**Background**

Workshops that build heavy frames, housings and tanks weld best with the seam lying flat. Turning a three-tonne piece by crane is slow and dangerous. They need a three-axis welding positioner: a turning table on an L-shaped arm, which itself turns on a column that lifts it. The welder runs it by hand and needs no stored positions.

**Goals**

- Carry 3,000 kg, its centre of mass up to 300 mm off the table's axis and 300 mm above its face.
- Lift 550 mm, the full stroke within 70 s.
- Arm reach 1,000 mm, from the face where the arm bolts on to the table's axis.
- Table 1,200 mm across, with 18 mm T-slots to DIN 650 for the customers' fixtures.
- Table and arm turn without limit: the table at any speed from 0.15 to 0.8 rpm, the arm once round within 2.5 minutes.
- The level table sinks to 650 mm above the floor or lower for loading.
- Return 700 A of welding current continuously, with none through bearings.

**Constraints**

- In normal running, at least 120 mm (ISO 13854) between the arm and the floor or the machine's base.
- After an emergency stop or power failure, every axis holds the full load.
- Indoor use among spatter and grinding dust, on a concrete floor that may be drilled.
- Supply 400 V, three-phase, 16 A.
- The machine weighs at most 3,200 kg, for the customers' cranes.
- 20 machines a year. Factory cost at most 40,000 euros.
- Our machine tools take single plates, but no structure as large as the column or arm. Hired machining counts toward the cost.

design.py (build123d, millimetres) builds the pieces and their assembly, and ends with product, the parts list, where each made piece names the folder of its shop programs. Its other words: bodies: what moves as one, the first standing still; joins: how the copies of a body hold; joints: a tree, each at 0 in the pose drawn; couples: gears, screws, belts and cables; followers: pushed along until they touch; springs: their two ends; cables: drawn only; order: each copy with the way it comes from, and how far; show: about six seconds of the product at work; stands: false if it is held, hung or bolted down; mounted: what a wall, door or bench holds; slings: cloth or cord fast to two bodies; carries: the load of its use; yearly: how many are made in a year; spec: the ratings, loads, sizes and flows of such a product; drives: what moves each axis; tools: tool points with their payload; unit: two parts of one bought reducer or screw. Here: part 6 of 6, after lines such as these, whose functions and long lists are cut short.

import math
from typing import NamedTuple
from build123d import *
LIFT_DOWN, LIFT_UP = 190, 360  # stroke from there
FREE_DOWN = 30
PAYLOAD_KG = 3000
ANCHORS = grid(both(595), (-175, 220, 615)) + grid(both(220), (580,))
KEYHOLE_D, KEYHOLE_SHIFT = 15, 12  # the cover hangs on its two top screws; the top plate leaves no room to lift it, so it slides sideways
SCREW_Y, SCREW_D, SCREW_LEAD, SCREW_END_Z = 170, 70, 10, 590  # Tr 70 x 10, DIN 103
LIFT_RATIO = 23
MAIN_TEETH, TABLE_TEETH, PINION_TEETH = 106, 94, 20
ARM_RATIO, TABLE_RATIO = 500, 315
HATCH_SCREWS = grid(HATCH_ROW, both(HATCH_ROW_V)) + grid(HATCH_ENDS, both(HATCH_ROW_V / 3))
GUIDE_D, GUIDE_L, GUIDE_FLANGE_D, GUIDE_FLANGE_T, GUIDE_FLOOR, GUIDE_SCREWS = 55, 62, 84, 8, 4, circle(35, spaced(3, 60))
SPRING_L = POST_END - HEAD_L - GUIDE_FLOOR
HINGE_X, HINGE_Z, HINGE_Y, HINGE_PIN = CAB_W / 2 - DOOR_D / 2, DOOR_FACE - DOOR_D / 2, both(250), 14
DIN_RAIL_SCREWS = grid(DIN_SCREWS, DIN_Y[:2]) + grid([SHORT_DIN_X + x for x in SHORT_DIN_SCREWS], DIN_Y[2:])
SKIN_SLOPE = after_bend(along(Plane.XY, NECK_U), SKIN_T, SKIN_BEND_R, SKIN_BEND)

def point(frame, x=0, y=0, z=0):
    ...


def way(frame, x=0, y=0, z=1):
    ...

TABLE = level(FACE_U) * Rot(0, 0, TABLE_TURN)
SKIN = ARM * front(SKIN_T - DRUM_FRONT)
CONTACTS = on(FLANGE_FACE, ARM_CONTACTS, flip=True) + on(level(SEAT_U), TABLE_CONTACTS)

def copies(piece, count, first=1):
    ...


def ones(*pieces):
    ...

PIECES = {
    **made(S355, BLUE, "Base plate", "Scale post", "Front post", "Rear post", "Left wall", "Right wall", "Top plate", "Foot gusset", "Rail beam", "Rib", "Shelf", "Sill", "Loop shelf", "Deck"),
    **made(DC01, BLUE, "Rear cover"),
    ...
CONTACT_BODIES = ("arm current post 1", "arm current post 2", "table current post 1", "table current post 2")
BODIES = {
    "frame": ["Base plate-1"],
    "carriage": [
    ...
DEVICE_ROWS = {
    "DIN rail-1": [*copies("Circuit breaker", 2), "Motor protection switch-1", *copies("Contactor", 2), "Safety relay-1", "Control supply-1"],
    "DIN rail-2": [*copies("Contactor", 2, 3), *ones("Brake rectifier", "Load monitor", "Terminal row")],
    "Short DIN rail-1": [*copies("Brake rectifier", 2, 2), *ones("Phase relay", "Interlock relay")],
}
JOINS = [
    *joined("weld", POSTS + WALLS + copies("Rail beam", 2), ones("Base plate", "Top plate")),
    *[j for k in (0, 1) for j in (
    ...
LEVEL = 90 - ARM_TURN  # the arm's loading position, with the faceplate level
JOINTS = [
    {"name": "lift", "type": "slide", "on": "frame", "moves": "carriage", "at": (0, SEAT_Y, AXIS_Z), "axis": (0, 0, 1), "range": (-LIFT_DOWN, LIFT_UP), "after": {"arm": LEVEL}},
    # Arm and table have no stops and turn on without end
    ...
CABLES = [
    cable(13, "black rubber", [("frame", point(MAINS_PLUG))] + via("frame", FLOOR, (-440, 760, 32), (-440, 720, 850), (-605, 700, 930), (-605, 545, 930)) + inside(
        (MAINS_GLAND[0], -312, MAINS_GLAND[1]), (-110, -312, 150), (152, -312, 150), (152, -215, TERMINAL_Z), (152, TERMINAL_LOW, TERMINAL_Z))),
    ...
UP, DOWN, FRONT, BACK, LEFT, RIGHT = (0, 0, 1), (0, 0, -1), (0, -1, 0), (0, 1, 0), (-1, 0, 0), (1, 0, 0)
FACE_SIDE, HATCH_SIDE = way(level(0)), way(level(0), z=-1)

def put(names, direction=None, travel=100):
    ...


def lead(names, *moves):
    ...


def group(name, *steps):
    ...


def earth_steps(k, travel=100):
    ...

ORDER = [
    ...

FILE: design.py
    # Cabinet and pendant
    group("cabinet", put("Cabinet shell-1"), put("Cabinet roof-1", UP), put("Cabinet floor-1", DOWN), put("Earth stud-1", LEFT, 300), put("Cabinet frame-1", LEFT), put(["Seal rim-1", *copies("Hinge hook", 2)], LEFT),
          put(copies("Standoff", 4), RIGHT, 40), *earth_steps(1, 300),
          lead("Cabinet fan-1", (0, -80, 0), (-300, 0, 0)), put(copies("Filter mat", 2), BACK), put(copies("Filter grille", 2), BACK),
          put(copies("Fan screw", 4) + copies("Filter screw", 4), BACK), lead(copies("Filter nut", 8), (0, -80, 0), (-300, 0, 0)),
          put(copies("Legend plate", 6) + ["Lamp-1"], FRONT), put(copies("Push button", 6), FRONT), put(copies("Button contacts", 6) + ["Lamp holder-1"], BACK),
          put([*copies("Legend plate", 2, 8), "Sounder-1"], BACK), put(["Push button-8", "Override key switch-1"], BACK), put(["Button contacts-8", "Override contacts-1", "Sounder body-1"], FRONT),
          put(ones("Mains gland", "Breather plug", "Pendant socket"), DOWN), put(copies("Socket screw", 4), DOWN),
          lead("Gland nut-1", (0, 0, 60), (0, -80, 0), (-300, 0, 0)), lead(["Gland nut-2", *copies("Socket screw nut", 4)], (0, 0, 60), (0, 80, 0), (-300, 0, 0))),
    put(copies("Spacer", 8), LEFT), put("@cabinet", LEFT, 300), put(copies("Cabinet screw", 4) + ["Duct sleeve-1"], LEFT, 300),
    group("panel", put("Mounting panel-1"), put([*DEVICE_ROWS, *copies("Inverter", 2)], LEFT), put(copies("DIN rail screw", len(DIN_RAIL_SCREWS)) + copies("Inverter screw", 8), LEFT, 200),
          *[put(device, FRONT, 400) for row in DEVICE_ROWS.values() for device in row]),
    put("@panel", LEFT, 300), put(copies("Panel screw", 4), LEFT, 300),
    group("door", put("Door-1"), lead("Door catch nut-1", (0, 0, 10), (60, 0, 0)), put([*copies("Hinge knuckle", 2), "Earth stud-2"], RIGHT), put("Door seal-1", RIGHT), *earth_steps(2),
          put(["Legend plate-7", "Legend plate-10", "Main switch plate-1", "Main switch knob-1"], LEFT), put(["Push button-7", "Lamp-2"], LEFT),
          put(["Button contacts-7", "Lamp holder-2", "Main switch contacts-1"], RIGHT),
          put(copies("Lock barrel", 2) + copies("Lock plug", 2), LEFT), put(copies("Lock nut", 2), RIGHT), put(copies("Lock cam", 2), RIGHT), put(copies("Cam screw", 2), RIGHT)),
    lead("@door", (0, 0, HINGE_PIN + 1), (0, -17, 0), (-200, 0, 0)), put("Door catch screw-1", DOWN),
    put("Pendant holder-1", LEFT), put(copies("Holder screw", 4), LEFT), put("Pendant plug-1", DOWN),
    put(["Pendant-1", "Emergency stop-1", *copies("Pendant knob", 3), *copies("Speed knob", 2)], LEFT, 300), put("Mains plug-1", BACK),
    # Covers, scale and pointer
    put("Hatch-1", HATCH_SIDE), put(copies("Hatch bolt", len(HATCH_SCREWS)), HATCH_SIDE),
    put("Drum cover-1", FRONT), put(copies("Cover screw", 3), FRONT), put(copies("Cover screw", 2, 4), way(SKIN * SKIN_SLOPE.location), 50),
    group("rear cover", put("Rear cover-1"), put(copies("Handle", 2), BACK), put(copies("Handle screw", 4), FRONT)),
    put(["Rear cover screw-5", "Rear cover screw-10"], BACK), lead("@rear cover", (-KEYHOLE_SHIFT, 0, 0), (0, 100, 0)), put(copies("Rear cover screw", 4) + copies("Rear cover screw", 4, 6), BACK),
    put(ones("Scale", "Pointer"), FRONT), put(copies("Scale screw", 2) + copies("Pointer screw", 2), FRONT),
]

product = {
    "name": "Three-axis L-arm welding positioner, 3000 kg",
    "yearly": 20,
    "pieces": PIECES,
    "bodies": BODIES,
    "joins": JOINS,
    "joints": JOINTS,
    "couples": [
        {"follows": "lift screw", "drive": "lift", "ratio": -360 / SCREW_LEAD, "between": ["Lead screw-1", "Load nut-1"], "unit": True},
        {"follows": "arm pinion", "drive": "arm", "ratio": -MAIN_TEETH / PINION_TEETH, "between": ["Pinion-1", "Main ring inner-1"]},
        {"follows": "table pinion", "drive": "table", "ratio": -TABLE_TEETH / PINION_TEETH, "between": ["Pinion-2", "Table ring outer-1"]},
        *[{"follows": f"{axis.lower()} rotor", "drive": drive, "ratio": ratio, "between": [f"{axis} rotor-1", f"{axis} gear output-1"], "unit": True}
          for axis, drive, ratio in (("Lift", "lift screw", LIFT_RATIO), ("Arm", "arm pinion", ARM_RATIO), ("Table", "table pinion", TABLE_RATIO))],
    ],
    # Lift: 20 N m x 23 x 0.75 on a screw of 0.27 efficiency gives 58 kN, against 47 kN of weight and payload; the load monitor stops it at 60 kN.
    # The slip clutch's 410 N m limit it from the first instant to 70 kN, 97 on a freshly greased screw. Lowering, it cannot push: an obstacle takes the 47 kN
    # at most, which under the faceplate's rim is 37 kN m on the guides, 19 kN on a block, and 28 kN m on the table's ring.
    # Arm and table are rated at welding speed, where the worms' efficiency is down to 0.5; their inverters give 120 % for starting.
    # Arm: 10.1 N m x 500 x 0.5 x 106 / 20 x 0.96 = 12.8 kN m. The payload 300 off the axis and 300 over the face asks 10.0, the ring's friction 1.1 more.
    # Table: 14.7 N m x 315 x 0.5 x 94 / 20 x 0.96 = 10.4 kN m, of which the gearbox bears 10.3. That payload asks 8.83, the ring's friction and speeding up 0.4 more.
    # At the ratings the teeth carry 40 and 36 kN on 50 and 57 of face: 1,000 and 1,080 MPa on the flanks, 410 and 320 at the roots (ISO 6336).
    # With the arm's give and the bed's error the table's teeth bear unevenly, by a factor of 1.5: 1,310 and 440.
    # Hardened, they bear 1,550 for the million cycles of the pinions' life, and 520 reversing without end.
    "drives": [
        {"joint": "lift", "by": ["Lift motor-1", "Lift rotor-1"], "rated": 55000, "peak": 70000, "speed": 10.4, "brake": True},
        {"joint": "arm", "by": ["Arm motor-1", "Arm rotor-1"], "rated": 12700, "peak": 15000, "speed": 3.2, "brake": True},
        {"joint": "table", "by": ["Table motor-1", "Table rotor-1"], "rated": 10200, "peak": 12000, "speed": 5.8, "brake": True},
    ],
    "tools": [{"on": "Faceplate-1", "at": point(TABLE), "payload_kg": PAYLOAD_KG}],
    "followers": [{"joint": body, "between": [f"Brush-{k}", f"Contact track-{(k + 1) // 2}"], "toward": 1} for k, body in enumerate(CONTACT_BODIES, 1)],
    "springs": [{"copy": f"Contact spring-{k}", "from": ["arm", point(p, z=GUIDE_FLOOR)], "to": [body, point(p, z=GUIDE_FLOOR + SPRING_L)]} for k, (body, p) in enumerate(zip(CONTACT_BODIES, CONTACTS), 1)],
    "slings": [["Lower bellows-1", "frame", "carriage"], ["Upper bellows-1", "frame", "carriage"]],
    "cables": CABLES,
    "order": ORDER,
    "show": [
        {"move": {"lift": 200, "arm": LEVEL}, "seconds": 1.5},
        {"move": {"table": 180}, "seconds": 1.2},
        {"move": {"lift": LIFT_UP, "arm": LEVEL - 45, "table": 360}, "seconds": 1.3},
        {"move": {"lift": -FREE_DOWN, "arm": LEVEL + 45, "table": 180}, "seconds": 1.5},
        {"move": {"lift": 0, "arm": 0, "table": 0}, "seconds": 1.5},
    ],
    "carries": [{"on": ["Faceplate-1"], "newtons": round(PAYLOAD_KG * 9.81)}],
    "stands": False,  # the arm overhangs the base: its feet hold it unloaded, but under load only the anchors keep it upright
    "mounted": ["Base plate-1", *copies("Floor anchor", len(ANCHORS))],
    "spec": {
        "grams": 2850000,
        "volts": 400, "watts": 6700,
        "loads": [{"on": "Faceplate-1", "newtons": round(PAYLOAD_KG * 9.81), "way": DOWN, "at": point(TABLE)}, {"joint": "table", "newton_metres": 8800}, {"joint": "arm", "newton_metres": 11000}],
    },
}
